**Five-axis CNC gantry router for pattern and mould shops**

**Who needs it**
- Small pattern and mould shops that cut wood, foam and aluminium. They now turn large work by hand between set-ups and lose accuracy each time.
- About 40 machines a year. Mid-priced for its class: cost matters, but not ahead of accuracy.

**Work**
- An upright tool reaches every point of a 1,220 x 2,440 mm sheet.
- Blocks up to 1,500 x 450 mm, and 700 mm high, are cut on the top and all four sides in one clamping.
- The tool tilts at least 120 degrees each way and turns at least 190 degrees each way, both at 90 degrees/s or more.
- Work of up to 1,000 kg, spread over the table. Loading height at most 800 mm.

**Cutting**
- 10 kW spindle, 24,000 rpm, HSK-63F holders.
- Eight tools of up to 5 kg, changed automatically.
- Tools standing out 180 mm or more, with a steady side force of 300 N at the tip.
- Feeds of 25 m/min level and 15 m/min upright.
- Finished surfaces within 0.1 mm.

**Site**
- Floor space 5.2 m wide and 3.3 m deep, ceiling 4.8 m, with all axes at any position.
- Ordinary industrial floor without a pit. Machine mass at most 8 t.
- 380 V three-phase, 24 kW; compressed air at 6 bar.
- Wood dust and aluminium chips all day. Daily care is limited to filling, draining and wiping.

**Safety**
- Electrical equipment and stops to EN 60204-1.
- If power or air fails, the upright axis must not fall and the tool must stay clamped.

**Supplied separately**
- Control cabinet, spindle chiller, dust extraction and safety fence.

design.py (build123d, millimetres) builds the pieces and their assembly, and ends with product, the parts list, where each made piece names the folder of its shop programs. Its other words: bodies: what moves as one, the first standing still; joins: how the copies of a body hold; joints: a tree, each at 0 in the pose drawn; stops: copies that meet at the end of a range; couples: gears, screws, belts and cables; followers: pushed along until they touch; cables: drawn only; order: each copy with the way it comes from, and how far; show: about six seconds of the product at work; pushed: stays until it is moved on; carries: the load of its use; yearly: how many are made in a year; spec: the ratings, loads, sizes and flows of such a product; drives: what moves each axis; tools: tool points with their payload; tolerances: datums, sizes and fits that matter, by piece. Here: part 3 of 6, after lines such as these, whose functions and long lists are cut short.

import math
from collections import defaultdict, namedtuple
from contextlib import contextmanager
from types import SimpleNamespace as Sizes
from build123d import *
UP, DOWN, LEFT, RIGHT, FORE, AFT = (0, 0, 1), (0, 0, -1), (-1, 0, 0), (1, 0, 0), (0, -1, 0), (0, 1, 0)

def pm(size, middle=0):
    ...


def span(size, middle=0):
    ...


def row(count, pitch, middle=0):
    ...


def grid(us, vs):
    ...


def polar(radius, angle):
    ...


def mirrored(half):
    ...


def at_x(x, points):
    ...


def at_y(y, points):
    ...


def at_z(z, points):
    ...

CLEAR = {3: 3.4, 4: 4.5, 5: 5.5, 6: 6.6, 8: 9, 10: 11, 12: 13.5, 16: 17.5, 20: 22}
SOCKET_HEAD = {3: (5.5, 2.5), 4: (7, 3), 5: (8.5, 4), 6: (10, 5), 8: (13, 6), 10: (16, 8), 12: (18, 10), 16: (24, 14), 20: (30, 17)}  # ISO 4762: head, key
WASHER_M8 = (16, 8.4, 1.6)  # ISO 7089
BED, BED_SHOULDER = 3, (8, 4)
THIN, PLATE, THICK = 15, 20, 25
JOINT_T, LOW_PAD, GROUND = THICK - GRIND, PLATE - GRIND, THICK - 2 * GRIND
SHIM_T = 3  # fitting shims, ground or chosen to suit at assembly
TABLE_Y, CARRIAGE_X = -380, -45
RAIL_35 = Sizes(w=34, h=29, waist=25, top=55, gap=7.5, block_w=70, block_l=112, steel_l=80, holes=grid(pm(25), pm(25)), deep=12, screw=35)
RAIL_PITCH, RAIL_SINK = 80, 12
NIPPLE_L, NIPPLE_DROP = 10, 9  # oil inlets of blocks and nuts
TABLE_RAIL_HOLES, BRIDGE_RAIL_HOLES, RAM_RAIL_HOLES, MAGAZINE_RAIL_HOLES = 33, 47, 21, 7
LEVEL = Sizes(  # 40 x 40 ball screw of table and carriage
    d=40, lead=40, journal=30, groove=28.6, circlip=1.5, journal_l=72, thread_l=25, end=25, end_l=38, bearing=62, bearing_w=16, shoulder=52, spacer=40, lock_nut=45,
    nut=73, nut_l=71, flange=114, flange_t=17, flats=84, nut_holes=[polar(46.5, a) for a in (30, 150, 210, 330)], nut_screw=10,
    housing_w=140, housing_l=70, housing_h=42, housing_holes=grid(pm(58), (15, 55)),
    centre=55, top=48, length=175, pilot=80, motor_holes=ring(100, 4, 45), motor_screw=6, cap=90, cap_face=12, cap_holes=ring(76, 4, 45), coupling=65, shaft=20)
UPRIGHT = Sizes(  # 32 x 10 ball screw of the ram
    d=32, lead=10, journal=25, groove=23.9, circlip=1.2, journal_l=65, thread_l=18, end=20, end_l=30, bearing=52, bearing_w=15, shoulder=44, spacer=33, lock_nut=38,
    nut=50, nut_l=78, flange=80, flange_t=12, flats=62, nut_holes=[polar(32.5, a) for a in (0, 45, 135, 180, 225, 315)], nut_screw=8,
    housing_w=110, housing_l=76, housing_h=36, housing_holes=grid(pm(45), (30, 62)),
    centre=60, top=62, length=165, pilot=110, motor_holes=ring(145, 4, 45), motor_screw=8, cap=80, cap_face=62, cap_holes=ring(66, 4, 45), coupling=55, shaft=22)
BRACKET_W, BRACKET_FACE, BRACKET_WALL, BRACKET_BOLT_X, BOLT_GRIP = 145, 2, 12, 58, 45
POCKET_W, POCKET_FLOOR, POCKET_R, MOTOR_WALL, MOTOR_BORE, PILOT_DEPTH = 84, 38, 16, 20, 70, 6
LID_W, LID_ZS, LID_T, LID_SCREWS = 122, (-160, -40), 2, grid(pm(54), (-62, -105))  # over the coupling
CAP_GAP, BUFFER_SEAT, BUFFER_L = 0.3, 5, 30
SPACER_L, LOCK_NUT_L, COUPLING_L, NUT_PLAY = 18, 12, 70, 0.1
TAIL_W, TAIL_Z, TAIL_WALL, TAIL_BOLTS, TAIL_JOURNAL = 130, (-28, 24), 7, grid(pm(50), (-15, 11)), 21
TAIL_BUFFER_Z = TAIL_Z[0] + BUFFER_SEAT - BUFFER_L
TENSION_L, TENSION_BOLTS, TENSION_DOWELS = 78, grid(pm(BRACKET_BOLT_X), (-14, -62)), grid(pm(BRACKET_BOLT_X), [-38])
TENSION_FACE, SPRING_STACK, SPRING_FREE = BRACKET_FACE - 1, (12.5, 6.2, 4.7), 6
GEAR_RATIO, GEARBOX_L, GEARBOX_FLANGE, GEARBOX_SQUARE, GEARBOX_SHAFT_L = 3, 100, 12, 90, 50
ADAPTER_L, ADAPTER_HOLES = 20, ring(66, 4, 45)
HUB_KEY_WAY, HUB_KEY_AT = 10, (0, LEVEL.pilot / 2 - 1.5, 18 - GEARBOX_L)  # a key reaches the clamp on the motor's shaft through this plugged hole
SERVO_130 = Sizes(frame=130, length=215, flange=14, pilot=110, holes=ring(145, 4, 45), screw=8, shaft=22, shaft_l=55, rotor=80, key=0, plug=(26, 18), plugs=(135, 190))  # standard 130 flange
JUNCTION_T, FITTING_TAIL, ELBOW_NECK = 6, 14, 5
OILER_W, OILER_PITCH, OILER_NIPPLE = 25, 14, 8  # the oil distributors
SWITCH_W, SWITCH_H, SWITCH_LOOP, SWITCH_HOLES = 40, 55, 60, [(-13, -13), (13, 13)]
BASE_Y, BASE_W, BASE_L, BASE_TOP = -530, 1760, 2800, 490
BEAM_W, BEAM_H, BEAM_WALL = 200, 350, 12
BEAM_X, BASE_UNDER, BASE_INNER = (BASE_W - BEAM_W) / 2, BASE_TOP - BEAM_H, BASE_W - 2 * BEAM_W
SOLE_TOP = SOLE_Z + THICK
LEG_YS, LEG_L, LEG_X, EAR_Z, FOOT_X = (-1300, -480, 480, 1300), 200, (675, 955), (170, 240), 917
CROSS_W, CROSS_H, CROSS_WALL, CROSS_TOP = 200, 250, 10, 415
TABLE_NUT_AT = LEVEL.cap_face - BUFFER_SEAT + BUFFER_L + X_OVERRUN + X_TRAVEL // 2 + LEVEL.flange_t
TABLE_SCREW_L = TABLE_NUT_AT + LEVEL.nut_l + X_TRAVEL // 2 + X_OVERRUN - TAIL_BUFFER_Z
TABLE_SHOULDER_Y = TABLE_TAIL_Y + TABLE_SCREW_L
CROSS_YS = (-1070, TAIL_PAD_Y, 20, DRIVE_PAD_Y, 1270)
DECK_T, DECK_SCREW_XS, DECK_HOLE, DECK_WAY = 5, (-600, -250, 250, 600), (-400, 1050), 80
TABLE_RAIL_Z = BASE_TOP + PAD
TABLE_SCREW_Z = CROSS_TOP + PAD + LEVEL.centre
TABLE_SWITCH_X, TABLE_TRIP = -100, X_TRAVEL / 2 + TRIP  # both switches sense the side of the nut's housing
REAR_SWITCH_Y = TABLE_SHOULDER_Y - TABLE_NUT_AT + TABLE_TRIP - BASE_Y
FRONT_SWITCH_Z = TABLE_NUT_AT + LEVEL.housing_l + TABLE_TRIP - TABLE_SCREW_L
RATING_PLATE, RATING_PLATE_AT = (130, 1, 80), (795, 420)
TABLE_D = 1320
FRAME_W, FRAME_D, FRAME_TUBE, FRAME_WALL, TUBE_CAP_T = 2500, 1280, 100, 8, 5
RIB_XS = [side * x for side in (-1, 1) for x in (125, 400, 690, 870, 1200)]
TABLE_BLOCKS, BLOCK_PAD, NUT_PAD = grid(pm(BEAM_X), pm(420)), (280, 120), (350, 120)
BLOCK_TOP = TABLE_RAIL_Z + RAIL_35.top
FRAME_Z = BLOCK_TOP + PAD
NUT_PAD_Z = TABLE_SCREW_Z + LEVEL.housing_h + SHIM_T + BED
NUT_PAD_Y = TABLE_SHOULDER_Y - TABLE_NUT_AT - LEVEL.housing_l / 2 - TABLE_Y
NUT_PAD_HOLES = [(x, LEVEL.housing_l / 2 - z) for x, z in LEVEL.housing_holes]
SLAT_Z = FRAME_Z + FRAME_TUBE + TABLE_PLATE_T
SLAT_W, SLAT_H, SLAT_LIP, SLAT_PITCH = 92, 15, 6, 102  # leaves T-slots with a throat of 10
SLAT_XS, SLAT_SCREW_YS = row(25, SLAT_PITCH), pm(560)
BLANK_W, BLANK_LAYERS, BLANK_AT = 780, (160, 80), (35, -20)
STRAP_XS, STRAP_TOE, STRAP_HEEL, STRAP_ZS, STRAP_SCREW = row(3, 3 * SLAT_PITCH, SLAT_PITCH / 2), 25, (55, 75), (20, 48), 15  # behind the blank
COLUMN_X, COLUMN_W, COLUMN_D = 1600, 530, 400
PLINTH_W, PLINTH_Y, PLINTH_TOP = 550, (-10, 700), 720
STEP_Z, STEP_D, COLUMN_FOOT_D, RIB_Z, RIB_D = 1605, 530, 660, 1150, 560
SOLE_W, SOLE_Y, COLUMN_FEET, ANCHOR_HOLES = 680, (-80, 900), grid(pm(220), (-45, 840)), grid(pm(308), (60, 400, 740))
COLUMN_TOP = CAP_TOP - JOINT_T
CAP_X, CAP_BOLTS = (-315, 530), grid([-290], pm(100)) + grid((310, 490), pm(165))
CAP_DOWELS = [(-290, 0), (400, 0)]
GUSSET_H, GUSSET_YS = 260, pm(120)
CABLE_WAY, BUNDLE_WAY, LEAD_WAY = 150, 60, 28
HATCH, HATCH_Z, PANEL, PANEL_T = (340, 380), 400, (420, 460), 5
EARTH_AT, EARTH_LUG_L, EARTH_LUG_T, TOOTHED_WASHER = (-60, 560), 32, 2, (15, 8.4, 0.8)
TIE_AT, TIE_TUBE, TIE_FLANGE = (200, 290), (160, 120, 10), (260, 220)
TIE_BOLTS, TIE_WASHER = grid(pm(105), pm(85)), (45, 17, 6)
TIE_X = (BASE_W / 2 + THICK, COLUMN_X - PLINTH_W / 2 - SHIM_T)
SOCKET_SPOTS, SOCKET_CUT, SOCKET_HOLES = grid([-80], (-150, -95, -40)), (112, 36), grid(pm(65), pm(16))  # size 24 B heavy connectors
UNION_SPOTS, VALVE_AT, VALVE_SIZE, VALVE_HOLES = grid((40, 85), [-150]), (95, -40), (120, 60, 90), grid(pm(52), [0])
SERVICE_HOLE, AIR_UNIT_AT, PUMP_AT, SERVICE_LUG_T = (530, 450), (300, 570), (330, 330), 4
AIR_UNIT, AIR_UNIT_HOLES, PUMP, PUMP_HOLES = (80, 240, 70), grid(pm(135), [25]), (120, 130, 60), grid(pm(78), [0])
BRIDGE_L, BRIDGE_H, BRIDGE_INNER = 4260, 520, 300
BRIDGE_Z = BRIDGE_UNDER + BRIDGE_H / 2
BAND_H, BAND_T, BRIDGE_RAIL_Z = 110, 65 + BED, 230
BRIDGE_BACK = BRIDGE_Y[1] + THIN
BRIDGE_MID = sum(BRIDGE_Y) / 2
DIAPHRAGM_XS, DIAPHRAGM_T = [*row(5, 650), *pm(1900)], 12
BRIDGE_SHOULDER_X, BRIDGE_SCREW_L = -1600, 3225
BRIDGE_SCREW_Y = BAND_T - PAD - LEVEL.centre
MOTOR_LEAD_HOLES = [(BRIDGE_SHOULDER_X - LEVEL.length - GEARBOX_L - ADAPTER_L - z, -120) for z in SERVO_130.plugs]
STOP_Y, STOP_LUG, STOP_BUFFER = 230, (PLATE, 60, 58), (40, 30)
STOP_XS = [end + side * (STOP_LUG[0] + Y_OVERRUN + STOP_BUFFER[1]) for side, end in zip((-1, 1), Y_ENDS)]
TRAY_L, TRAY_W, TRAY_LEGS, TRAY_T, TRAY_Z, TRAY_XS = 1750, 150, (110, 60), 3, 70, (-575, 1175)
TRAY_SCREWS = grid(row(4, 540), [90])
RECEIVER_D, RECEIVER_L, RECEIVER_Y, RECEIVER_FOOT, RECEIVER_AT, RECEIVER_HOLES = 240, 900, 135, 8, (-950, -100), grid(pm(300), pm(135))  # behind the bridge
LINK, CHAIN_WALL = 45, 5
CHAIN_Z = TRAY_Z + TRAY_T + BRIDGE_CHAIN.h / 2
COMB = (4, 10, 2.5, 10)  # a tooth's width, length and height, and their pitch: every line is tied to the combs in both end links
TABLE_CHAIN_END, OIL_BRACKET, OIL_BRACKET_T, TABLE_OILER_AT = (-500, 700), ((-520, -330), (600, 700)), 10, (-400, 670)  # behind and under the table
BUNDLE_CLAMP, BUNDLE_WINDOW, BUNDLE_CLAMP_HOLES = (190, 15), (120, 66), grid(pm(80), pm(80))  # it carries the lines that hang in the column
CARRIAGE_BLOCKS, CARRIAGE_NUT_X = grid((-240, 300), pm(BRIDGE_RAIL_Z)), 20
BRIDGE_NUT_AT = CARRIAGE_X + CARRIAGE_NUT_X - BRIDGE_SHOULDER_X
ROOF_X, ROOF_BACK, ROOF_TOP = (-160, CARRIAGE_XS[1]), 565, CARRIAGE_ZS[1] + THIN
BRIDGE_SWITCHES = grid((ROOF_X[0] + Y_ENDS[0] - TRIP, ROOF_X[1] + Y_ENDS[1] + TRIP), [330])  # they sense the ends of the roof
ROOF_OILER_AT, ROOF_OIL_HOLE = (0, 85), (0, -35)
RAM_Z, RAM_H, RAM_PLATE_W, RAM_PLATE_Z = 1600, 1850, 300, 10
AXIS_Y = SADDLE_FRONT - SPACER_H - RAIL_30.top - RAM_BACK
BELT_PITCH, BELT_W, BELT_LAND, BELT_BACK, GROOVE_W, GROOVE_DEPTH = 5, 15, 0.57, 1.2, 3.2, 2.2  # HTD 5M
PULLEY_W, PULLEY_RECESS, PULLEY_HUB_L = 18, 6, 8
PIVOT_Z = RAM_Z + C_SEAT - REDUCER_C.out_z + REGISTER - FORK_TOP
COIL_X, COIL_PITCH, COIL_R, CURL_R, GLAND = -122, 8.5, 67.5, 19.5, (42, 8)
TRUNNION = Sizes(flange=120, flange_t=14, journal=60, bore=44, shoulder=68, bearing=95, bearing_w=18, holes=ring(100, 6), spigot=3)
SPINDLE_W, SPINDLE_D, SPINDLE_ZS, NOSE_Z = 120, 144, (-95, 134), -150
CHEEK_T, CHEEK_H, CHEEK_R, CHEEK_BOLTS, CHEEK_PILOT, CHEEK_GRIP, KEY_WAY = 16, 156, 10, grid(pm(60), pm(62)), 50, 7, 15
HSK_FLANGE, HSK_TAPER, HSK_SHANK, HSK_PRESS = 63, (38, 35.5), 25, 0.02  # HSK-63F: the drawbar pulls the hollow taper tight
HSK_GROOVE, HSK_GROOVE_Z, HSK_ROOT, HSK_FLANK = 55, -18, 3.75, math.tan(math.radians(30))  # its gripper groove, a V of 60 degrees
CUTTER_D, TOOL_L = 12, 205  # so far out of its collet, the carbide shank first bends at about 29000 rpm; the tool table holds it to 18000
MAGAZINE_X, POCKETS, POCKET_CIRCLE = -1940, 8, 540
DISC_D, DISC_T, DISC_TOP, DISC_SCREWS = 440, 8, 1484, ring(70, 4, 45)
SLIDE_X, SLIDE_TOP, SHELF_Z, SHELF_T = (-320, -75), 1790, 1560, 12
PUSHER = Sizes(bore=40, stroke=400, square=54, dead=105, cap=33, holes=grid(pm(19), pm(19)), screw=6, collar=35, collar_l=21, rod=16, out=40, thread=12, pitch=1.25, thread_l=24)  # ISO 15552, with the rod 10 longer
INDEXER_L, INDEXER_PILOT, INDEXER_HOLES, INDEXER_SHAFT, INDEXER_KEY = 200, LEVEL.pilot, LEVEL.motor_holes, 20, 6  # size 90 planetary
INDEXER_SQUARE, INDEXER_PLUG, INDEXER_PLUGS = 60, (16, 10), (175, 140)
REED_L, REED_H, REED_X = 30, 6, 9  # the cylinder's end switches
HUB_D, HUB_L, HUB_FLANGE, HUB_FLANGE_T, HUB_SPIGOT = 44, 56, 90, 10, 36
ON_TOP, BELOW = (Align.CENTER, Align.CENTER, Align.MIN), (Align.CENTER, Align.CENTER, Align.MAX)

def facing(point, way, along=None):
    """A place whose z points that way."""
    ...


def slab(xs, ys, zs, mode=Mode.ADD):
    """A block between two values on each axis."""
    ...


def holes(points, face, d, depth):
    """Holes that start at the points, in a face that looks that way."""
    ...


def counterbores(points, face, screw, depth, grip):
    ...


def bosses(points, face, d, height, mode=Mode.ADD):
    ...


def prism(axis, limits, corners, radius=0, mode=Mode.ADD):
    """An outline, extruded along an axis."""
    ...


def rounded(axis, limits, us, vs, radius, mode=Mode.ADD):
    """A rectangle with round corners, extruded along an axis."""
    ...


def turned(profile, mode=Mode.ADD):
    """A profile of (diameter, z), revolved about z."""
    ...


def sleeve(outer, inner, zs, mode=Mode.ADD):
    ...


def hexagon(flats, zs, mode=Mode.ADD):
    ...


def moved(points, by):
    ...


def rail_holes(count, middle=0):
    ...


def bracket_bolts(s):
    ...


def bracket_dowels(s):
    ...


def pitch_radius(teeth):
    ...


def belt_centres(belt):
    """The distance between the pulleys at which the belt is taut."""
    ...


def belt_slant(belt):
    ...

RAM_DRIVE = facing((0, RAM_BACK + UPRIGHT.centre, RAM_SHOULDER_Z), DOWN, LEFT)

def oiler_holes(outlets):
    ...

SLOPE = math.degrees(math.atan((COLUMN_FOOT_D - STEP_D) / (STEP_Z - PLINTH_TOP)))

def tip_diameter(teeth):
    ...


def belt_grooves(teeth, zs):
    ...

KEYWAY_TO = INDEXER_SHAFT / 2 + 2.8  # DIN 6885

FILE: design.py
def make_housing_bed(width, zs, bolts, bolt, dowels=()):
    with BuildPart() as bed:
        slab(span(width), (0, BED), zs)
        holes(at_y(BED, bolts), AFT, CLEAR[bolt], BED)
        if dowels:
            holes(at_y(BED, dowels), AFT, 10, BED)
    return bed.part


# ================================================================ bought: guides, screws and bearings
def rail_section(s, play):
    w, waist = s.w / 2 + play, s.waist / 2 + play
    return mirrored([(w, -play), (w, 0.45 * s.h), (waist, 0.58 * s.h), (waist, 0.68 * s.h), (w, 0.8 * s.h), (w, s.h + play)])


def make_rail(s, count):
    with BuildPart() as rail:
        prism("x", span(count * RAIL_PITCH), rail_section(s, 0))
        counterbores(at_z(s.h, grid(rail_holes(count), [0])), UP, 8, s.h, s.h - RAIL_SINK)
    return rail.part


def make_guide_block(s):
    with BuildPart() as block:
        slab(span(s.steel_l), span(s.block_w), (s.gap, s.top))
        slab(span(s.block_l), span(s.block_w - 2), (s.gap, s.top - 2))  # end caps with their wipers
        bosses([(s.block_l / 2, 0, s.top - NIPPLE_DROP)], RIGHT, 7, NIPPLE_L)
        prism("x", span(s.block_l), rail_section(s, 0.1), mode=Mode.SUBTRACT)
        holes(at_z(s.top, s.holes), UP, 8, s.deep)
    return block.part


def make_ball_screw(s, length, stretched=False):
    groove = length + s.bearing_w
    tail = [(s.journal, groove), (s.groove, groove), (s.groove, groove + s.circlip + 0.1), (s.journal, groove + s.circlip + 0.1), (s.journal, length + TAIL_JOURNAL), (0, length + TAIL_JOURNAL)]
    if stretched:
        tail = [(s.journal, length + s.journal_l), (0, length + s.journal_l)]
    with BuildPart() as screw:
        turned([(0, -s.journal_l - s.end_l), (s.end, -s.journal_l - s.end_l), (s.end, -s.journal_l), (s.journal, -s.journal_l), (s.journal, 0), (s.d, 0), (s.d, length), (s.journal, length), *tail])
    return screw.part


def make_ball_nut(s):
    with BuildPart() as nut:
        turned([(s.d + 0.2, -s.flange_t), (s.flange, -s.flange_t), (s.flange, 0), (s.nut, 0), (s.nut, s.nut_l - 1), (s.nut - 2, s.nut_l), (s.d + 0.2, s.nut_l)])
        slab(span(s.flange), span(s.flats), (-s.flange_t, s.nut_l), Mode.INTERSECT)
        holes(at_z(0, s.nut_holes), UP, CLEAR[s.nut_screw], s.flange_t)
        bosses([(s.flange / 2 - 1, 0, -s.flange_t / 2)], RIGHT, 7, NIPPLE_L + 1)
    return nut.part


def make_inner_ring(bore, outer, width):
    with BuildPart() as part:
        sleeve((bore + outer) / 2 - 0.1, bore, (0, width))
    return part.part


def make_outer_ring(bore, outer, width):
    with BuildPart() as part:
        sleeve(outer, (bore + outer) / 2 + 0.1, (0, width))
    return part.part


def make_coupling(s):
    with BuildPart() as coupling:
        turned([(s.shaft, 0), (s.coupling, 0), (s.coupling, 26), (s.coupling - 12, 26), (s.coupling - 12, 44), (s.coupling, 44), (s.coupling, COUPLING_L), (s.end, COUPLING_L),
                (s.end, 42), (30, 42), (30, 28), (s.shaft, 28)])
    return coupling.part


# ================================================================ bought: motors and gearing
def rotor_zs(s):
    return -s.flange - 10 - 0.3 * min(s.length, SERVO_130.length), -s.flange - 10


def make_servo_case(s):
    notch = s.holes[0][0] - SOCKET_HEAD[s.screw][0] / 2 - 0.7
    with BuildPart() as case:
        rounded("z", (-s.length, 0), span(s.frame), span(s.frame), s.frame / 20)
        for x, y in grid(pm(1), pm(1)):
            slab((x * notch, x * s.frame), (y * notch, y * s.frame), (-s.length, -s.flange), Mode.SUBTRACT)
        bosses([(0, 0, 0)], UP, s.pilot, s.frame // 26)
        holes(at_z(0, s.holes), UP, CLEAR[s.screw], s.flange)
        for z in s.plugs:
            bosses([(-s.frame / 2, 0, -z)], LEFT, *s.plug)
        holes([(0, 0, s.flange)], UP, s.shaft + 0.2, s.flange + 0.8 * s.length + 1)
        holes([(0, 0, rotor_zs(s)[1] + 1)], UP, s.rotor + 1, rotor_zs(s)[1] - rotor_zs(s)[0] + 2)
    return case.part


def make_servo_rotor(s):
    low, high = rotor_zs(s)
    with BuildPart() as rotor:
        turned([(0, -0.8 * s.length), (s.shaft, -0.8 * s.length), (s.shaft, low), (s.rotor, low), (s.rotor, high), (s.shaft, high), (s.shaft, s.shaft_l), (0, s.shaft_l)])
        if s.key:
            slab((0, key_top(s)), span(s.key), (7, s.shaft_l - 2))
    return rotor.part


def key_top(s):
    return s.shaft / 2 + s.key / 2 - 0.5


def make_gearbox_housing():
    with BuildPart() as housing:
        turned([(20.2, 4), (LEVEL.pilot, 4), (LEVEL.pilot, -GEARBOX_L), (40.4, -GEARBOX_L), (40.4, -58), (60, -58), (60, -24), (20.2, -24)])
        with BuildSketch():
            RectangleRounded(GEARBOX_SQUARE, GEARBOX_SQUARE, 5)
            Circle(LEVEL.pilot / 2 - 1, mode=Mode.SUBTRACT)
        extrude(amount=-GEARBOX_FLANGE)
        holes(at_z(0, LEVEL.motor_holes), UP, CLEAR[6], GEARBOX_FLANGE)
        holes(at_z(-GEARBOX_L, ADAPTER_HOLES), DOWN, 5, 12)
        bosses([HUB_KEY_AT], AFT, HUB_KEY_WAY + 5, 5, Mode.SUBTRACT)
        holes([HUB_KEY_AT], AFT, HUB_KEY_WAY, HUB_KEY_AT[1])
    return housing.part


def make_gearbox_output():
    with BuildPart() as output:
        turned([(0, -45), (56, -45), (56, -25), (LEVEL.shaft, -25), (LEVEL.shaft, GEARBOX_SHAFT_L), (0, GEARBOX_SHAFT_L)])
    return output.part


def make_gearbox_input():
    with BuildPart() as hub:
        turned([(0, -63), (SERVO_130.shaft, -63), (SERVO_130.shaft, -GEARBOX_L), (40, -GEARBOX_L), (40, -59), (24, -59), (24, -45.5), (0, -45.5)])
        holes([(0, 20, HUB_KEY_AT[2])], AFT, 5, 5)  # the socket of its clamp screw
    return hub.part


def make_motor_adapter():
    with BuildPart() as adapter:
        rounded("z", (-ADAPTER_L, 3), span(SERVO_130.frame), span(SERVO_130.frame), 8)
        holes([(0, 0, 3)], UP, LEVEL.pilot, 3)
        holes([(0, 0, 0)], UP, 46, ADAPTER_L)
        holes([(0, 0, -ADAPTER_L)], DOWN, SERVO_130.pilot, PILOT_DEPTH)
        counterbores(at_z(-ADAPTER_L, ADAPTER_HOLES), DOWN, 5, ADAPTER_L, 7)
        holes(at_z(-ADAPTER_L, SERVO_130.holes), DOWN, 8, 16)
    return adapter.part


def make_reducer_housing(s):
    spigot = s.body - 0.02  # h7
    with BuildPart() as housing:
        turned([(s.shaft + 0.4, -s.depth), (spigot, -s.depth), (spigot, 0), (s.flange, 0), (s.flange, s.flange_t), (spigot, s.flange_t), (spigot, s.out_z - 4),
                (s.out + 0.2, s.out_z - 4), (s.out + 0.2, 2), (s.shaft + 0.4, 2)])
        holes(at_z(s.flange_t, s.holes), UP, CLEAR[s.screw], s.flange_t)
    return housing.part


def make_reducer_output(s):
    with BuildPart() as output:
        sleeve(s.out, s.shaft + 0.4, (2.2, s.out_z))
        holes(at_z(s.out_z, s.out_holes), UP, s.screw, 1.5 * s.screw + 1.5)
    return output.part


def make_reducer_input(s):
    with BuildPart() as shaft:
        turned([(s.bore, -s.hub_z), (s.hub, -s.hub_z), (s.hub, -s.depth - 0.4), (s.shaft, -s.depth - 0.4), (s.shaft, s.out_z - 2), (s.bore, s.out_z - 2)])
        holes(at_z(-s.hub_z, s.hub_holes), DOWN, 4, 5.5)
    return shaft.part


PULLEY_END = BELT_W / 2 + 2.5
SET_SCREW_Z, SET_SCREW_L = -PULLEY_END - PULLEY_HUB_L / 2, 6


def make_motor_pulley(belt, motor):
    tip, hub, back = tip_diameter(belt.small), 2 * (key_top(motor) + SET_SCREW_L), -PULLEY_END - PULLEY_HUB_L
    inside = PULLEY_END - 1.5
    with BuildPart() as pulley:
        turned([(motor.shaft, back), (hub, back), (hub, -PULLEY_END), (tip + 6, -PULLEY_END), (tip + 6, -inside), (tip, -inside), (tip, inside), (tip + 6, inside), (tip + 6, PULLEY_END), (motor.shaft, PULLEY_END)])
        belt_grooves(belt.small, pm(inside))
        slab((0, key_top(motor) + 0.3), span(motor.key), (back, PULLEY_END), Mode.SUBTRACT)
        holes([(hub / 2, 0, SET_SCREW_Z)], RIGHT, 4, hub / 2)
    return pulley.part


def belt_point(belt, run, height):
    """The point that lies so far along the loop from the large pulley's tangent, and so far outside the pitch line."""
    large, small, centres, slant = pitch_radius(belt.large), pitch_radius(belt.small), belt_centres(belt), belt_slant(belt)
    straight, wrap = centres * math.cos(slant), small * (math.pi - 2 * slant)
    sin, cos = math.sin(slant), math.cos(slant)
    if run < straight:
        return (large + height) * sin + run * cos, (large + height) * cos - run * sin
    if run < straight + wrap:
        x, y = polar(small + height, math.degrees(math.pi / 2 - slant - (run - straight) / small))
        return centres + x, y
    run -= straight + wrap
    if run < straight:
        return centres + (small + height) * sin - run * cos, -(small + height) * cos - run * sin
    return polar(large + height, math.degrees(slant - math.pi / 2 - (run - straight) / large))


def make_belt(belt):
    tooth = mirrored([(-0.7, -1.8), (-1.4, -0.9), (-1.5, 0)][::-1])
    with BuildPart() as loop:
        prism("z", span(BELT_W), [belt_point(belt, k * BELT_PITCH, BELT_BACK) for k in range(belt.teeth)])
        prism("z", span(BELT_W), [belt_point(belt, (k + 0.5) * BELT_PITCH + u, h - BELT_LAND) for k in range(belt.teeth) for u, h in tooth], mode=Mode.SUBTRACT)
    return loop.part


def make_indexer_case():
    with BuildPart() as case:
        turned([(0, -4), (INDEXER_PILOT, -4), (INDEXER_PILOT, 90), (0, 90)])
        rounded("z", (0, GEARBOX_FLANGE), span(GEARBOX_SQUARE), span(GEARBOX_SQUARE), 5)
        rounded("z", (90, INDEXER_L), span(INDEXER_SQUARE), span(INDEXER_SQUARE), 8)
        bosses(at_x(-INDEXER_SQUARE / 2, grid([0], INDEXER_PLUGS)), LEFT, *INDEXER_PLUG)
        holes(at_z(0, INDEXER_HOLES), DOWN, CLEAR[6], GEARBOX_FLANGE)
        holes([(0, 0, -4)], DOWN, 25.2, 45)
    return case.part


INDEXER_END = DISC_TOP - DISC_T + 4 - SHELF_Z


def make_indexer_output():
    shoulder = DISC_TOP + HUB_L - SHELF_Z
    with BuildPart() as shaft:
        turned([(0, INDEXER_END), (INDEXER_SHAFT, INDEXER_END), (INDEXER_SHAFT, shoulder), (25, shoulder), (25, 40), (0, 40)])
        slab((0, KEYWAY_TO - 0.3), span(INDEXER_KEY), (INDEXER_END + 8, shoulder - 6))
        holes([(0, 0, INDEXER_END)], DOWN, 8, 22)
    return shaft.part


# ================================================================ bought: spindle and tools
NOSE_FRONT = NOSE_Z + 6
SPINDLE_HOLES = {"right": at_x(SPINDLE_W / 2, CHEEK_BOLTS), "left": at_x(-SPINDLE_W / 2, TRUNNION.holes)}


def make_spindle_housing():
    low, high = SPINDLE_ZS
    with BuildPart() as housing:
        prism("x", span(SPINDLE_W), mirrored([(SPINDLE_D / 2 - 6, low), (SPINDLE_D / 2, low + 6), (SPINDLE_D / 2, high - 16), (SPINDLE_D / 2 - 16, high)]))
        rounded("y", (-SPINDLE_D / 2, 2 - SPINDLE_D / 2), span(90), (low + 25, high - 30), 12, Mode.SUBTRACT)
        bosses([(SPINDLE_W / 2, 0, 0)], RIGHT, CHEEK_PILOT, 4)
        holes([(-SPINDLE_W / 2, 0, 0)], LEFT, TRUNNION.journal, TRUNNION.spigot + 0.5)
        bosses([(TRUNNION.spigot + 0.5 - SPINDLE_W / 2, 0, 0)], LEFT, *GLAND)  # its tails leave through this gland
        holes(SPINDLE_HOLES["right"], RIGHT, 8, 16)
        holes(SPINDLE_HOLES["left"], LEFT, 6, 12)
        turned([(0, low), (50.2, low), (50.2, -51), (67, -51), (67, 61), (40.2, 61), (40.2, 96), (0, 96)], Mode.SUBTRACT)
    return housing.part


def make_spindle_nose():
    low = SPINDLE_ZS[0]
    with BuildPart() as nose:
        turned([(50.2, low), (112, low), (112, low - 8), (76, NOSE_FRONT), (HSK_FLANGE + 1, NOSE_FRONT), (HSK_FLANGE + 1, -119), (50.2, -119)])
    return nose.part


def make_spindle_shaft():
    with BuildPart() as shaft:
        turned([(HSK_TAPER[0], NOSE_Z), (HSK_FLANGE, NOSE_Z), (HSK_FLANGE, -120), (50, -120), (50, -50), (66, -50), (66, 60), (40, 60), (40, 95), (0, 95),
                (0, NOSE_Z + HSK_SHANK + 2), (HSK_TAPER[1], NOSE_Z + HSK_SHANK + 2), (HSK_TAPER[1], NOSE_Z + HSK_SHANK)])
    return shaft.part


COLLET_Z = -34

def make_tool_holder():
    root, mouth = span(HSK_ROOT, HSK_GROOVE_Z), span(HSK_ROOT + (HSK_FLANGE - HSK_GROOVE) * HSK_FLANK, HSK_GROOVE_Z)
    with BuildPart() as holder:
        turned([(0, 2), (28, 2), (28, HSK_SHANK), (HSK_TAPER[1] + HSK_PRESS, HSK_SHANK), (HSK_TAPER[0] + HSK_PRESS, 0), (HSK_FLANGE, 0), (HSK_FLANGE, mouth[1]), (HSK_GROOVE, root[1]), (HSK_GROOVE, root[0]), (HSK_FLANGE, mouth[0]),
                (HSK_FLANGE, -26), (40, -26), (40, -47), (50, -47), (50, -65), (42, -70), (CUTTER_D, -70), (CUTTER_D, COLLET_Z), (0, COLLET_Z)])
    return holder.part


def make_cutter():
    with BuildPart() as cutter:
        bosses([(0, 0, COLLET_Z)], DOWN, CUTTER_D, TOOL_L + COLLET_Z - CUTTER_D / 2)
        with Locations((0, 0, CUTTER_D / 2 - TOOL_L)):
            Sphere(CUTTER_D / 2)
        with Locations(*at_z(-TOOL_L, grid(span(CUTTER_D), [0]))):
            Cylinder(3, 45, align=ON_TOP, mode=Mode.SUBTRACT)  # flutes
    return cutter.part


def make_blank(height):
    with BuildPart() as blank:
        rounded("z", (0, height), span(BLANK_W), span(BLANK_W), 6)
        chamfer(blank.edges().group_by(Axis.Z)[-1], 5)
    return blank.part


def make_lower_blank():
    with BuildPart() as blank:
        add(make_blank(BLANK_LAYERS[0]))
        for x in STRAP_XS:
            slab(span(THICK + 8, x - BLANK_AT[0]), (BLANK_W / 2 - STRAP_TOE - 4, BLANK_W / 2), (STRAP_ZS[0], STRAP_ZS[1] + 4), Mode.SUBTRACT)
    return blank.part


# ================================================================ bought: air and electrics
def make_cylinder_body(s):
    length = s.dead + s.stroke
    with BuildPart() as body:
        for zs in ((-s.cap, 0), (-length, s.cap - length)):
            rounded("z", zs, span(s.square), span(s.square), s.square / 10)
        rounded("z", (s.cap - length, -s.cap), span(s.square - 6), span(s.square - 6), s.square / 5)
        bosses([(0, 0, 0)], UP, s.collar, s.collar_l)
        holes([(0, 0, -s.cap)], UP, s.bore, length - 2 * s.cap)
        holes([(0, 0, s.collar_l)], UP, s.rod + 0.2, s.collar_l + s.cap)
        holes(at_z(0, s.holes), UP, s.screw, 16)
        bosses(at_y(s.square / 2, grid([0], (-s.cap / 2, s.cap / 2 - length))), AFT, 18, PORT_H)  # push-in fittings
    return body.part


PORT_H = 14
REED_Y, REED_ZS = PUSHER.square / 2 - 3, (-PUSHER.dead / 2, -PUSHER.dead / 2 - PUSHER.stroke)


def make_magazine_cylinder():
    with BuildPart() as body:
        add(make_cylinder_body(PUSHER))
        for x, z in zip(pm(REED_X), REED_ZS):
            slab(span(REED_H, x), (REED_Y, REED_Y + REED_H), span(REED_L, z))  # end switches, set on the barrel's face
    return body.part


def make_cylinder_rod(s):
    back, front = s.cap - s.dead - s.stroke + 2, -s.cap - s.stroke - 2
    with BuildPart() as rod:
        turned([(0, back), (s.bore - 0.2, back), (s.bore - 0.2, front), (s.rod, front), (s.rod, s.out), (s.thread, s.out), (s.thread, s.out + s.thread_l), (0, s.out + s.thread_l)])
    return rod.part


def make_rod_flange(s, cylinder):
    """The rod is clamped to a bush that floats in the flange"""
    with BuildPart() as flange:
        rounded("z", (0, s.t), span(s.w), span(s.l), 5)
        holes([(0, 0, s.t)], UP, CLEAR[cylinder.thread], s.t)
        holes(at_z(s.t, s.holes), UP, CLEAR[s.screw], s.t)
    return flange.part


SWITCH_GRIP, SWITCH_LEAD = 40, (0, -SWITCH_W / 2 - 8, 15)


def make_limit_switch():
    with BuildPart() as switch:
        rounded("z", (0, SWITCH_H), span(SWITCH_W), span(SWITCH_W), 3)
        bosses([SWITCH_LEAD], AFT, 12, 8)
        counterbores(at_z(SWITCH_H, SWITCH_HOLES), UP, 5, SWITCH_H, SWITCH_GRIP)
    return switch.part


INSERT_L, SOCKET_FLANGE = 20, 4


def make_heavy_connector():
    with BuildPart() as connector:
        rounded("z", (0, SOCKET_FLANGE), span(142), span(44), 4)
        rounded("z", (SOCKET_FLANGE, 28), span(118), span(43), 6)
        rounded("z", (8, 28), span(108), span(33), 3, Mode.SUBTRACT)
        rounded("z", (-INSERT_L, 0), span(SOCKET_CUT[0] - 2), span(SOCKET_CUT[1] - 2), 3)
        holes(at_z(SOCKET_FLANGE, SOCKET_HOLES), UP, CLEAR[4], SOCKET_FLANGE)
    return connector.part


def make_bulkhead_union():
    with BuildPart() as union:
        hexagon(22, (0, 6))
        sleeve(16, 6, (-INSERT_L, 18))
        holes([(0, 0, 18)], UP, 6, 18)
    return union.part


def make_earth_lug():
    with BuildPart() as lug:
        rounded("z", (0, EARTH_LUG_T), (-8, 14), span(15), 6)
        bosses([(12, 0, 4)], RIGHT, 8, EARTH_LUG_L - 12)
        holes([(0, 0, EARTH_LUG_T)], UP, 8.4, EARTH_LUG_T)
    return lug.part


def make_valve_island():
    with BuildPart() as island:
        slab(span(VALVE_SIZE[0]), (-25, 0), span(VALVE_SIZE[2]))
        for x in row(5, 22):
            slab(span(18, x), (-VALVE_SIZE[1], -25), span(VALVE_SIZE[2] - 10))
        holes(at_y(0, VALVE_HOLES), AFT, 5, 12)
    return island.part


def elbow_height(s):
    return ELBOW_NECK + s.d / 2


def make_fitting(s, angled=False):
    """A bulkhead socket with its plug, or a union; an elbow's mouth points along x."""
    with BuildPart() as fitting:
        bosses([(0, 0, 0)], DOWN, s.thread, FITTING_TAIL)
        bosses([(0, 0, 0)], UP, s.d, ELBOW_NECK + s.d + 1 if angled else s.l)
        if angled:
            bosses([(0, 0, elbow_height(s))], RIGHT, s.d - 1, s.l)
    return fitting.part


def service_unit(size, screws):
    """A block on its bracket, which lies on x = 0."""
    slab((-SERVICE_LUG_T, 0), pm(screws[1][0] + 10), span(size[2]))
    slab((-size[0], 0), span(size[1]), span(size[2]))
    holes(at_x(0, screws), RIGHT, CLEAR[6], SERVICE_LUG_T)


def make_air_unit():
    (depth, length, height), middle = AIR_UNIT, -AIR_UNIT[0] / 2
    shut_off, air_filter, dump, regulator = row(4, length / 4)
    with BuildPart() as unit:
        service_unit(AIR_UNIT, AIR_UNIT_HOLES)
        bosses([(middle, -length / 2, 0)], FORE, 22, 40)  # the shop's hose goes on here
        bosses(at_z(height / 2, grid([middle], (shut_off, air_filter, dump, regulator))), UP, 40, 40)  # knobs and the dump valve's coil
        bosses([(middle, air_filter, -height / 2)], DOWN, 56, 110)  # bowl
        bosses([(middle, air_filter, -height / 2)], DOWN, 14, 130)  # drain
        bosses(at_x(-depth, grid((air_filter, regulator), [0])), LEFT, 50, 20)  # gauges
    return unit.part


def make_oil_pump():
    depth, length, height = PUMP
    with BuildPart() as pump:
        service_unit(PUMP, PUMP_HOLES)
        rounded("z", (-170, -height / 2), (-depth, -SERVICE_LUG_T), span(length), 12)  # tank
        bosses([(30 - depth, 30, height / 2)], UP, 40, 12)  # filler
    return pump.part


def make_oil_distributor(outlets):
    with BuildPart() as distributor:
        slab(span((outlets + 2) * OILER_PITCH), span(OILER_W), (0, OILER_W))
        bosses(at_y(-OILER_W / 2, grid(row(outlets, OILER_PITCH), [OILER_W / 2])), FORE, 10, OILER_NIPPLE)
        bosses([(0, OILER_W / 2, OILER_W / 2)], AFT, 12, OILER_NIPPLE)
        holes(at_z(0, oiler_holes(outlets)), DOWN, CLEAR[5], OILER_W)
    return distributor.part


RECEIVER_PORTS = at_x(-RECEIVER_L / 2 - 10, grid(pm(25, RECEIVER_Y), [0]))


def make_air_receiver():
    with BuildPart() as receiver:
        bosses([(-RECEIVER_L / 2, RECEIVER_Y, 0)], RIGHT, RECEIVER_D, RECEIVER_L)
        fillet(receiver.edges().filter_by(GeomType.CIRCLE), 70)
        bosses(RECEIVER_PORTS, RIGHT, 22, 12)
        bosses([(0, RECEIVER_Y, 0)], DOWN, 16, RECEIVER_D / 2 + 20)  # drain
        for x, z in RECEIVER_HOLES[1::2]:
            slab(span(40, x), (0, RECEIVER_FOOT), pm(z + 15))
            slab(span(40, x), (0, RECEIVER_Y), span(RECEIVER_D / 2))
        holes(at_y(0, RECEIVER_HOLES), FORE, CLEAR[8], RECEIVER_FOOT)
    return receiver.part


def make_end_link(s, length=LINK):
    with BuildPart() as link:
        slab((0, length), span(s.w), span(s.h))
        slab((0, length), span(s.w - 2 * s.side), span(s.h - 2 * CHAIN_WALL), Mode.SUBTRACT)
        holes(at_z(-s.h / 2, s.holes), DOWN, 5, CHAIN_WALL)
        with Locations(*[(COMB[1] / 2, y, CHAIN_WALL - s.h / 2) for y in row((s.w - 2 * s.side) // COMB[3], COMB[3])]):
            Box(COMB[1], COMB[0], COMB[2], align=ON_TOP)
    return link.part


# ================================================================ where each copy stands, and the order in which they go together
Link = namedtuple("Link", "body datum")
places, bodies, joins, order = defaultdict(list), defaultdict(list, frame=[]), [], []
open_steps = [order]
standard = {}  # fasteners by name, with their catalogue names
HOME = Pos(0, 0, 0)


def within(link, place=HOME, body=None):
    return Link(body or link.body, link.datum * place)


def spot(link, point=(0, 0, 0)):
    return [round(v, 3) for v in (link.datum * Pos(point)).position]


def heading(link, way):
    return [round(v, 6) for v in (link.datum * Pos(way)).position - link.datum.position]


def stand(link, piece, *spots):
    """Copies of a piece on a link, at points or places; gives their names."""
    names = []
    for place in spots or [HOME]:
        places[piece].append(link.datum * (place if isinstance(place, Location) else Pos(place)))
        names.append(f"{piece}-{len(places[piece])}")
    bodies[link.body] += names
    return names


def step(names, link=None, way=None, travel=60):
    open_steps[-1].append({"put": list(names), **({"from": heading(link, way), "travel": travel} if way else {})})
    return names


def put(link, piece, spots=(), way=None, travel=60, **fast):
    """One step of the order. weld=, press=, glue= and so on name what each copy is joined to."""
    names = step(stand(link, piece, *spots), link, way, travel)
    for kind, others in fast.items():
        join(names, others, kind)
    return names


def join(names, others, kind):
    joins.extend([name, other, kind] for name in names for other in others)


def pair(names, others, kind):
    joins.extend([name, other, kind] for name, other in zip(names, others, strict=True))


@contextmanager
def aside(name, link=None, way=None, travel=60):
    """What is built on the bench and goes in as one."""
    open_steps.append([])
    yield
    order.append({"group": name, "steps": open_steps.pop()})
    step(["@" + name], link, way, travel)


def fasten(link, d, length, points, way, kind="Cap screw", travel=None, locked=False):
    name = f"{kind} M{d}x{length}" + (" with thread lock" if locked or kind == "Button screw" or length < 10 else "")
    standard[name] = {"Cap screw": "ISO4762", "Button screw": "ISO7380", "Countersunk screw": "ISO10642", "Set screw": "ISO4026"}[kind] + f" M{d}x{length}"
    return put(link, name, [facing(point, way) for point in points], way, travel or length + 2)


def dowel(link, d, length, points, way, pressed_in, travel=None):
    """Dowels whose leading ends stop at the points."""
    standard[f"Dowel {d}x{length}"] = f"ISO2338 {d}x{length}"
    return put(link, f"Dowel {d}x{length}", [facing(point, way) for point in points], way, travel or length + 5, press=pressed_in)


FLOOR = Link("frame", HOME)
BASE = within(FLOOR, Pos(0, BASE_Y, 0))
COLUMNS = {side: within(FLOOR, Pos(side * COLUMN_X, 0, 0)) for side in (-1, 1)}
BRIDGE = within(FLOOR, Pos(0, 0, BRIDGE_Z))
TABLE = Link("table", Pos(0, TABLE_Y, 0))
CARRIAGE = Link("carriage", Pos(CARRIAGE_X, 0, BRIDGE_Z))
RAM = Link("ram", Pos(CARRIAGE_X, AXIS_Y, RAM_Z))
FORK = Link("fork", Pos(CARRIAGE_X, AXIS_Y, PIVOT_Z))
SPINDLE = within(FORK, body="spindle")
SHAFT = within(FORK, body="spindle shaft")
BOOM = Link("frame", Pos(MAGAZINE_X, AXIS_Y, 0))
SLIDE = within(BOOM, body="magazine slide")
CAROUSEL = within(BOOM, Pos(0, 0, DISC_TOP), "carousel")
TABLE_DRIVE = within(FLOOR, facing((0, TABLE_SHOULDER_Y, TABLE_SCREW_Z), FORE, RIGHT))
BRIDGE_DRIVE = within(BRIDGE, facing((BRIDGE_SHOULDER_X, BRIDGE_SCREW_Y, 0), RIGHT, UP))
Z_DRIVE = within(RAM, RAM_DRIVE)
RECEIVER = within(BRIDGE, Pos(RECEIVER_AT[0], BRIDGE_BACK, RECEIVER_AT[1]))
AIR_UNIT_LINK, PUMP_LINK = (within(COLUMNS[-1], Pos(-PLINTH_W / 2, *at)) for at in (AIR_UNIT_AT, PUMP_AT))
PANEL_LINK = within(COLUMNS[-1], Pos(0, PLINTH_Y[1], HATCH_Z))
HALF_TURN, OVER = Rot(0, 0, 180), Rot(0, 180, 0)
HOUSING_PAD = Pos(0, -LEVEL.centre - BED, 0)
TABLE_OILER = within(TABLE, facing((*TABLE_OILER_AT, FRAME_Z - OIL_BRACKET_T), DOWN, LEFT))
ROOF_OILER = within(CARRIAGE, Pos(*ROOF_OILER_AT, ROOF_TOP))
switches, grommets, oil_inlets, stops = {}, {}, defaultdict(list), {}


def feet(link, points):
    put(link, "Levelling foot", at_z(0, points), DOWN, 70)
    put(link, "Foot nut", at_z(SOLE_TOP, points), UP, 40)


def grommet(link, d, wall, points, way, pressed_in):
    grommets[f"Grommet {d}x{wall}"] = d, wall
    put(link, f"Grommet {d}x{wall}", [facing(point, way) for point in points], way, wall + 5, press=pressed_in)


def limit_switch(name, link, place, screw_length=50):
    switches[name] = within(link, place)
    put(switches[name], "Limit switch", way=UP)
    fasten(switches[name], 5, screw_length, at_z(SWITCH_GRIP, SWITCH_HOLES), UP)


def cast(link, piece, spots, pads):
    """Beds of chocking compound, one on each pad."""
    beds = stand(link, piece, *spots)
    open_steps[-1].append({"put": beds, "in_place": "poured"})
    pair(beds, pads, "glue")


def guide(name, link, moving, s, count, place, blocks, pad=None, inlets_inward=False):
    """A rail against its datum shoulder, with its blocks at so many millimetres from its middle."""
    rail = within(link, place)
    if pad:
        cast(rail, f"{name} rail bed", [HOME], [pad])
    put(rail, f"{name} rail", way=UP)
    fasten(rail, 8, s.screw, at_z(s.h - RAIL_SINK, grid(rail_holes(count), [0])), UP, travel=s.screw + s.h)
    spots = [Pos(x, 0, 0) * (HALF_TURN if inlets_inward and x == max(blocks) else HOME) for x in blocks]
    put(within(rail, body=moving.body), f"{name} guide block", spots, LEFT, count * RAIL_PITCH / 2 + max(blocks) + s.block_l)
    oil_inlets[name] += [within(rail, block * Pos(s.block_l / 2 + NIPPLE_L, 0, s.top - NIPPLE_DROP), moving.body) for block in spots]


def bearing(name, fixed, turning, z, way, travel):
    inner, outer = stand(turning, f"{name} inner ring", (0, 0, z)), stand(fixed, f"{name} outer ring", (0, 0, z))
    step(inner + outer, fixed, way, travel)
    return inner, outer


def thrust_end(name, s, size, housing, fixed, turning, buffer, sprung=False):
    """A pair of angular contact bearings in its housing, slid onto a journal and drawn up against its shoulder by a lock nut."""
    with aside(name, fixed, DOWN, s.journal_l + s.end_l + s.cap_face + BUFFER_L + 10):
        put(fixed, housing)
        for k in (2, 1):
            bearing(f"{size}thrust bearing".capitalize(), fixed, turning, -k * s.bearing_w, UP, 40)
        cap = put(fixed, f"{size}bearing cap".capitalize(), way=UP, travel=20)
        if sprung:
            put(fixed, "Disc spring stack", at_z(s.cap_face, s.cap_holes), UP, 20)
            fasten(fixed, 6, 25, at_z(s.cap_face + SPRING_STACK[2], s.cap_holes), UP, locked=True)
        else:
            fasten(fixed, 6, s.cap_face + 8, at_z(s.cap_face, s.cap_holes), UP)
        if buffer:
            put(fixed, f"{size}ring buffer".capitalize(), [(0, 0, s.cap_face - BUFFER_SEAT)], UP, 20, press=cap)
    put(turning, f"{size}bearing spacer".capitalize(), [(0, 0, -2 * s.bearing_w - SPACER_L)], DOWN, s.length)
    put(turning, f"{size}lock nut".capitalize(), [(0, 0, -2 * s.bearing_w - SPACER_L - LOCK_NUT_L)], DOWN, s.length)


def nut_shim(s, drive, moving, nut_at, way, travel):
    """It is ground to the gap that is measured between the nut's housing and its seat, so that the nut runs free from end to end."""
    put(within(drive, Pos(0, s.housing_h, nut_at), moving.body), "Nut shim" if s is LEVEL else "Ram nut shim", way=way, travel=travel)


def oil_distributor(name, link, outlets):
    put(link, f"{name} oil distributor", way=UP, travel=20)
    fasten(link, 5, 35, at_z(OILER_W, oiler_holes(outlets)), UP)


def rod_flange(name, link, s, length):
    put(link, f"{name} rod flange", way=UP, travel=50)
    fasten(link, s.screw, length, at_z(s.t, s.holes), UP, locked=True)
    put(link, f"{name} rod nut", [(0, 0, s.t)], UP, 25)


def motor_link(s, fixed):
    if s is UPRIGHT:
        return within(fixed, Pos(0, 0, -s.length) * Rot(0, 0, 90))
    return within(fixed, Pos(0, 0, -s.length - GEARBOX_L - ADAPTER_L))


def screw_drive(name, s, fixed, moving, length, nut_at, pads, stretched=False):
    """Screw, nut, bearings, coupling and motor are built up on the bench, set on their seats and bolted down."""
    size = "ram " if s is UPRIGHT else ""
    turning, nut = within(fixed, body=f"{name.lower()} screw"), within(fixed, Pos(0, 0, nut_at), moving.body)
    end, motor = within(fixed, Pos(0, 0, length) * (OVER if stretched else HOME)), motor_link(s, fixed)
    oil_inlets[name].append(within(nut, Pos(s.flange / 2 + NIPPLE_L, 0, -s.flange_t / 2)))
    if s is LEVEL:
        cast(fixed, "Drive bed", [HOUSING_PAD], pads[:1])
        cast(end, "Tension bed" if stretched else "Tail bed", [HOUSING_PAD], pads[1:])
    dowel(fixed, 10, 24, at_y(-s.centre - 14, bracket_dowels(s)), AFT, pads[:1])
    if stretched:
        dowel(end, 10, 24, at_y(-s.centre - 14, TENSION_DOWELS), AFT, pads[1:])
    with aside(f"{name} drive", fixed, AFT, 150):
        screw = step(stand(turning, f"{name} ball screw") + stand(nut, f"{name} ball nut"))[:1]
        put(nut, f"{size}nut housing".capitalize(), way=UP, travel=length - nut_at + s.journal_l + 10)
        fasten(nut, s.nut_screw, 35 if s is LEVEL else 25, at_z(-s.flange_t, s.nut_holes), DOWN)
        thrust_end(f"{name} thrust end", s, size, f"{size}drive bracket".capitalize(), fixed, turning, not stretched)
        if stretched:
            thrust_end(f"{name} tension end", s, size, "Tension housing", end, within(end, body=turning.body), buffer=False, sprung=True)
        else:
            with aside(f"{name} tail end", end, UP, 90):
                housing = put(end, f"{size}tail housing".capitalize())
                put(end, f"{size}ring buffer".capitalize(), [(0, 0, TAIL_BUFFER_Z)], DOWN, 20, press=housing)
            bearing(f"{size}tail bearing".capitalize(), end, within(end, body=turning.body), 0, UP, 40)
            put(within(end, body=turning.body), f"{size}circlip".capitalize(), [(0, 0, s.bearing_w)], UP, 20)
        coupling = put(turning, f"{size}coupling".capitalize(), [(0, 0, -s.journal_l - COUPLING_L - (10 if s is LEVEL else 2))], DOWN, s.length, clamp=screw)
        if s is LEVEL:
            gearbox, rotor_body = within(fixed, Pos(0, 0, -s.length)), f"{name.lower()} motor"
            case, output, driven = step(stand(gearbox, "Gearbox housing") + stand(within(gearbox, body=turning.body), "Gearbox output") + stand(within(gearbox, body=rotor_body), "Gearbox input"), fixed, DOWN)
            join(coupling, [output], "clamp")
            fasten(gearbox, 6, 22, at_z(-GEARBOX_FLANGE, s.motor_holes), DOWN)
            put(gearbox, "Motor adapter", [(0, 0, -GEARBOX_L)], DOWN, 20)
            fasten(gearbox, 5, 16, at_z(-GEARBOX_L - 7, ADAPTER_HOLES), DOWN)
        else:
            rotor_body, driven = turning.body, coupling[0]
        _, rotor = step(stand(motor, f"{size}servo case".capitalize()) + stand(within(motor, body=rotor_body), f"{size}servo rotor".capitalize()), fixed, DOWN, 70)
        join([driven], [rotor], "clamp")
        fasten(motor, 8, 25, at_z(-SERVO_130.flange, SERVO_130.holes), DOWN)
        if s is LEVEL:
            put(gearbox, "Gearbox plug", [facing(HUB_KEY_AT, AFT)], AFT, 15, press=[case])
    fasten(fixed, 12, 65, at_y(BOLT_GRIP - s.centre, bracket_bolts(s)), AFT, travel=100)
    fasten(end, 12 if stretched else 10, 65, at_y(BOLT_GRIP - s.centre, TENSION_BOLTS if stretched else TAIL_BOLTS), AFT, travel=100)
    put(fixed, "Coupling cover", [(0, s.top, 0)], AFT, 20)
    fasten(fixed, 5, 10, at_y(s.top + LID_T, LID_SCREWS), AFT, "Button screw")


def outward(side):
    return HOME if side > 0 else HALF_TURN


def build_base():
    middle, rail_pads = BASE_TOP - BEAM_H / 2, []
    with aside("base"):
        beams = put(BASE, "Base beam", [(-BEAM_X, 0, middle)])
        cross = put(BASE, "Front beam", [(0, PLATE + (BEAM_W - BASE_L) / 2, middle)], RIGHT, weld=beams)
        cross += put(BASE, "Cross member", [(0, y, CROSS_TOP - CROSS_H / 2) for y in CROSS_YS], RIGHT, weld=beams)
        beams += put(BASE, "Base beam", [(BEAM_X, 0, middle)], RIGHT, weld=cross)
        ends = [put(BASE, "Base end plate", [(0, side * (BASE_L - PLATE) / 2, 0)], (0, side, 0), weld=beams)[0] for side in (-1, 1)]
        for side, beam in zip((-1, 1), beams):
            for y in LEG_YS:
                leg = within(BASE, Pos(side * FOOT_X, y, SOLE_TOP) * outward(side))
                free = [dy for dy in span(LEG_L - PLATE) if abs(y + side * dy) < (BASE_L - LEG_L) / 2]
                cheeks = put(leg, "Leg cheek", [(0, dy, 0) for dy in free], RIGHT, 300, weld=[beam])
                put(leg, "Leg sole", way=DOWN, weld=cheeks + ([ends[y > 0]] if len(free) == 1 else []))
            rail_pads += put(BASE, "Rail pad", [(side * BEAM_X, 0, BASE_TOP)], UP, weld=[beam])
            put(FLOOR, "Tie pad", [Pos(side * BASE_W / 2, *TIE_AT) * outward(side)], (side, 0, 0), weld=[beam])
        pads = put(TABLE_DRIVE, "Drive pad", [HOUSING_PAD], AFT, weld=[cross[4]])
        pads += put(TABLE_DRIVE, "Tail pad", [Pos(0, 0, TABLE_SCREW_L) * HOUSING_PAD], AFT, weld=[cross[2]])
        feet(BASE, grid(pm(FOOT_X), LEG_YS))
    put(BASE, "Rating plate", [(RATING_PLATE_AT[0], -BASE_L / 2, RATING_PLATE_AT[1])], FORE, glue=ends[:1])
    deck = put(BASE, "Deck", [(0, 0, CROSS_TOP)], UP, 120)
    grommet(BASE, DECK_WAY, DECK_T, at_z(CROSS_TOP + DECK_T, [DECK_HOLE]), UP, deck)
    fasten(BASE, 6, 12, at_z(CROSS_TOP + DECK_T, grid(DECK_SCREW_XS, CROSS_YS)), UP, "Button screw")
    for x, pad in zip(pm(BEAM_X), rail_pads):
        guide("Table", BASE, TABLE, RAIL_35, TABLE_RAIL_HOLES, facing((x, 0, TABLE_RAIL_Z), UP, AFT), sorted({y + TABLE_Y - BASE_Y for _, y in TABLE_BLOCKS}), pad)
    screw_drive("Table", LEVEL, TABLE_DRIVE, TABLE, TABLE_SCREW_L, TABLE_NUT_AT, pads)
    limit_switch("table front", TABLE_DRIVE, facing((TABLE_SWITCH_X, -LEVEL.centre - BED, TABLE_SCREW_L + FRONT_SWITCH_Z), AFT, UP))
    limit_switch("table rear", BASE, Pos(TABLE_SWITCH_X, REAR_SWITCH_Y, CROSS_TOP + DECK_T), SWITCH_GRIP + DECK_T)


def build_table():
    middle, beam_y = FRAME_Z + FRAME_TUBE / 2, (FRAME_D - FRAME_TUBE) / 2
    nut_shim(LEVEL, TABLE_DRIVE, TABLE, TABLE_NUT_AT, AFT, 20)
    with aside("table frame", TABLE, UP, 200):
        beams = put(TABLE, "Table beam", [(0, beam_y, middle)])
        ribs = put(TABLE, "Table rib", [(x, 0, middle) for x in RIB_XS], FORE, weld=beams)
        beams += put(TABLE, "Table beam", [(0, -beam_y, middle)], FORE, weld=ribs)
        for side in (-1, 1):
            pair(put(TABLE, "Table beam cap", at_x(side * (FRAME_W - TUBE_CAP_T) / 2, grid((beam_y, -beam_y), [middle])), (side, 0, 0)), beams, "weld")
        put(TABLE, "Table plate", [(0, 0, SLAT_Z)], UP, weld=beams + ribs)
        put(TABLE, "Oil bracket", [(0, 0, FRAME_Z)], DOWN, weld=beams[:1])
        oil_distributor("Table", TABLE_OILER, 5)
        pads = []
        for piece, (x, y), z in [*[("Block pad", block, BLOCK_TOP + BED) for block in TABLE_BLOCKS], ("Nut pad", (0, NUT_PAD_Y), NUT_PAD_Z)]:
            pads += put(TABLE, piece, [(x, y, z)], DOWN, weld=[rib for rib, rib_x in zip(ribs, RIB_XS) if abs(rib_x - x) < NUT_PAD[0] / 2])
        cast(TABLE, "Block bed", [facing(point, DOWN, AFT) for point in at_z(BLOCK_TOP, TABLE_BLOCKS)], pads[:-1])
        cast(within(TABLE_DRIVE, body=TABLE.body), "Nut bed", [(0, LEVEL.housing_h + SHIM_T, TABLE_NUT_AT)], pads[-1:])
    screws = [point for block in TABLE_BLOCKS for point in moved(RAIL_35.holes, block)]
    put(TABLE, "Washer M8", at_z(FRAME_Z, screws), UP, 150)
    fasten(TABLE, 8, 35, at_z(FRAME_Z + WASHER_M8[2], screws), UP, travel=150)
    fasten(TABLE, 10, 70, at_z(FRAME_Z, moved(NUT_PAD_HOLES, (0, NUT_PAD_Y))), UP, travel=190)
    put(TABLE, "Slat", [(x, 0, SLAT_Z) for x in SLAT_XS], UP)
    fasten(TABLE, 6, 22, at_z(SLAT_Z + SLAT_H - 0.03, grid(SLAT_XS, SLAT_SCREW_YS)), UP, "Countersunk screw")
    put(TABLE, "Slat facing", [(x, 0, SLAT_Z + SLAT_H) for x in SLAT_XS], FORE, TABLE_D + 10)
    fasten(TABLE, 6, 22, at_z(SLAT_Z + SLAT_H, grid(SLAT_XS, [0])), UP, "Button screw", 35)


def bolt_tie(tie, x, way):
    put(tie, "Tie washer", [facing(point, way) for point in at_x(x, TIE_BOLTS)], way, 20)
    fasten(tie, 16, 45, at_x(x + way[0] * TIE_WASHER[2], TIE_BOLTS), way)


def build_column(side):
    link, hand, plinth_x, side_x = COLUMNS[side], "Right" if side > 0 else "Left", (PLINTH_W - PLATE) / 2, (COLUMN_W - PLATE) / 2
    tie = within(FLOOR, Pos(0, *TIE_AT) * outward(side))
    with aside(f"{hand} tie", tie, RIGHT):
        tube = put(tie, "Tie tube", [(sum(TIE_X) / 2, 0, 0)])
        put(tie, "Tie flange", [(TIE_X[0], 0, 0)], LEFT, weld=tube)
        put(tie, "Tie flange", [(TIE_X[1] - PLATE, 0, 0)], RIGHT, weld=tube)
    bolt_tie(tie, TIE_X[0] + PLATE, RIGHT)
    with aside(f"{hand} column", link, (side, 0, 0), 200):
        sole = put(link, "Column sole", [(0, 0, SOLE_TOP)])
        sides = put(link, "Plinth inner side", [(-side * plinth_x, 0, 0)], UP, weld=sole) + put(link, "Plinth outer side" if side > 0 else "Plinth service side", [(side * plinth_x, 0, 0)], UP, weld=sole)
        walls = put(link, f"{hand} plinth front", [(0, PLINTH_Y[0], 0)], FORE, weld=sole + sides) + put(link, "Plinth back", [(0, PLINTH_Y[1], 0)], AFT, weld=sole + sides)
        top = put(link, "Plinth top", [(0, 0, PLINTH_TOP)], UP, weld=sides + walls)
        front = put(link, f"{hand} column front", [(0, 0, PLINTH_TOP)], UP, weld=top)
        sides = put(link, "Column side", [(-side * side_x, 0, PLINTH_TOP)], AFT, weld=top + front)
        sides += put(link, "Column side" if side > 0 else "Cabled column side", [(side * side_x, 0, PLINTH_TOP)], AFT, weld=top + front)
        rib = put(link, "Column rib", [(0, 0, RIB_Z)], AFT, 650, weld=sides + front)
        shelf = put(link, "Column step", [(0, 0, STEP_Z)], AFT, 550, weld=sides + front)
        put(link, "Column slope", [Pos(0, COLUMN_FOOT_D, PLINTH_TOP) * Rot(SLOPE, 0, 0)], AFT, weld=sides)
        back = put(link, "Column back", [(0, COLUMN_D, STEP_Z)], AFT, 200, weld=sides + shelf)
        head = within(link, Pos(0, COLUMN_D / 2, COLUMN_TOP) * outward(side))
        cap = put(head, "Column cap", way=UP, weld=sides + front + back)
        put(head, "Column gusset", [(COLUMN_W / 2, y, 0) for y in GUSSET_YS], RIGHT, 280, weld=cap + sides[1:])
        feet(link, COLUMN_FEET)
        for plate, z in zip(top + rib + shelf, (PLINTH_TOP, RIB_Z, STEP_Z)) if side < 0 else ():
            grommet(link, CABLE_WAY, THIN, [(0, COLUMN_D / 2, z)], UP, [plate])
    put(tie, "Tie shim", [(TIE_X[1], 0, 0)], FORE, TIE_FLANGE[0] + TIE_AT[0])
    bolt_tie(tie, TIE_X[1] - PLATE, LEFT)


def build_bridge():
    half, inside = BRIDGE_H / 2, BRIDGE_H / 2 - THIN
    with aside("bridge", BRIDGE, UP, 200):
        front = put(BRIDGE, "Bridge front", [(0, BAND_T, 0)])
        floor = put(BRIDGE, "Bridge floor", [(0, 0, -half)], AFT, weld=front)
        webs = put(BRIDGE, "Diaphragm", [(x, BRIDGE_MID, 0) for x in DIAPHRAGM_XS], AFT, BRIDGE_INNER + 10, weld=front + floor)
        top = put(BRIDGE, "Bridge top", [(0, 0, half)], UP, weld=front + webs)
        back = put(BRIDGE, "Bridge back", [(0, BRIDGE_BACK, 0)], AFT, weld=floor + top)
        for side in (-1, 1):
            put(BRIDGE, "Bridge end", [(side * (BRIDGE_L - DIAPHRAGM_T) / 2, BRIDGE_MID, 0)], (side, 0, 0), weld=front + floor + top + back)
        bands = put(BRIDGE, "Rail band", [Pos(0, 0, BAND_H / 2 - half) * OVER, Pos(0, 0, half - BAND_H / 2)], FORE, weld=front)
        seats = [Pos(side * COLUMN_X, COLUMN_D / 2, -half - JOINT_T) * outward(side) for side in (-1, 1)]
        soles = put(BRIDGE, "Bridge foot", seats, DOWN, weld=floor + back)
        pads = put(BRIDGE_DRIVE, "Bridge drive pad", [HOUSING_PAD], AFT, weld=front)
        pads += put(BRIDGE_DRIVE, "Tension pad", [Pos(0, 0, BRIDGE_SCREW_L) * HOUSING_PAD * OVER], AFT, weld=front)
        put(BRIDGE, "Stop lug", [(x, STOP_Y, half) for x in STOP_XS], UP, weld=top)
    for place, sole in zip(seats, soles):
        fasten(within(BRIDGE, place), 20, 45, at_z(-JOINT_T, CAP_BOLTS), DOWN, travel=GUSSET_H + 70)
        dowel(within(BRIDGE, place), 16, 45, at_z(22, CAP_DOWELS), DOWN, [sole], GUSSET_H + 70)
    grommet(BRIDGE, LEAD_WAY, THIN, at_y(BAND_T, MOTOR_LEAD_HOLES), FORE, front)
    grommet(BRIDGE, LEAD_WAY, THIN, at_z(half, moved(BRIDGE_SWITCHES, (0, -SWITCH_LOOP))), UP, top)
    put(BRIDGE, "Bundle clamp", [(-COLUMN_X, BRIDGE_BACK, CHAIN_Z)], AFT, 20)
    fasten(BRIDGE, 6, 25, at_y(BRIDGE_BACK + BUNDLE_CLAMP[1], moved(BUNDLE_CLAMP_HOLES, (-COLUMN_X, CHAIN_Z))), AFT)
    put(RECEIVER, "Air receiver", way=AFT)
    fasten(RECEIVER, 8, 20, at_y(RECEIVER_FOOT, RECEIVER_HOLES), AFT)
    for x, way in zip(STOP_XS, (RIGHT, LEFT)):
        put(BRIDGE, "Stop buffer", [facing((x + way[0] * PLATE / 2, STOP_Y, half + STOP_LUG[2] - 24), way)], way, 25)
    for name, (x, y) in zip(("bridge left", "bridge right"), BRIDGE_SWITCHES):
        limit_switch(name, BRIDGE, Pos(x, y, half))
    for z, band in zip(pm(BRIDGE_RAIL_Z), bands):
        guide("Bridge", BRIDGE, CARRIAGE, RAIL_35, BRIDGE_RAIL_HOLES, facing((0, 0, z), FORE, RIGHT), sorted({x + CARRIAGE_X for x, _ in CARRIAGE_BLOCKS}), band, inlets_inward=True)
    screw_drive("Bridge", LEVEL, BRIDGE_DRIVE, CARRIAGE, BRIDGE_SCREW_L, BRIDGE_NUT_AT, pads, stretched=True)
    for x in TRAY_XS:
        tray = within(BRIDGE, Pos(x, BRIDGE_BACK, TRAY_Z))
        put(tray, "Chain tray", way=AFT)
        fasten(tray, 6, 16, at_y(TRAY_T, TRAY_SCREWS), AFT, "Button screw")
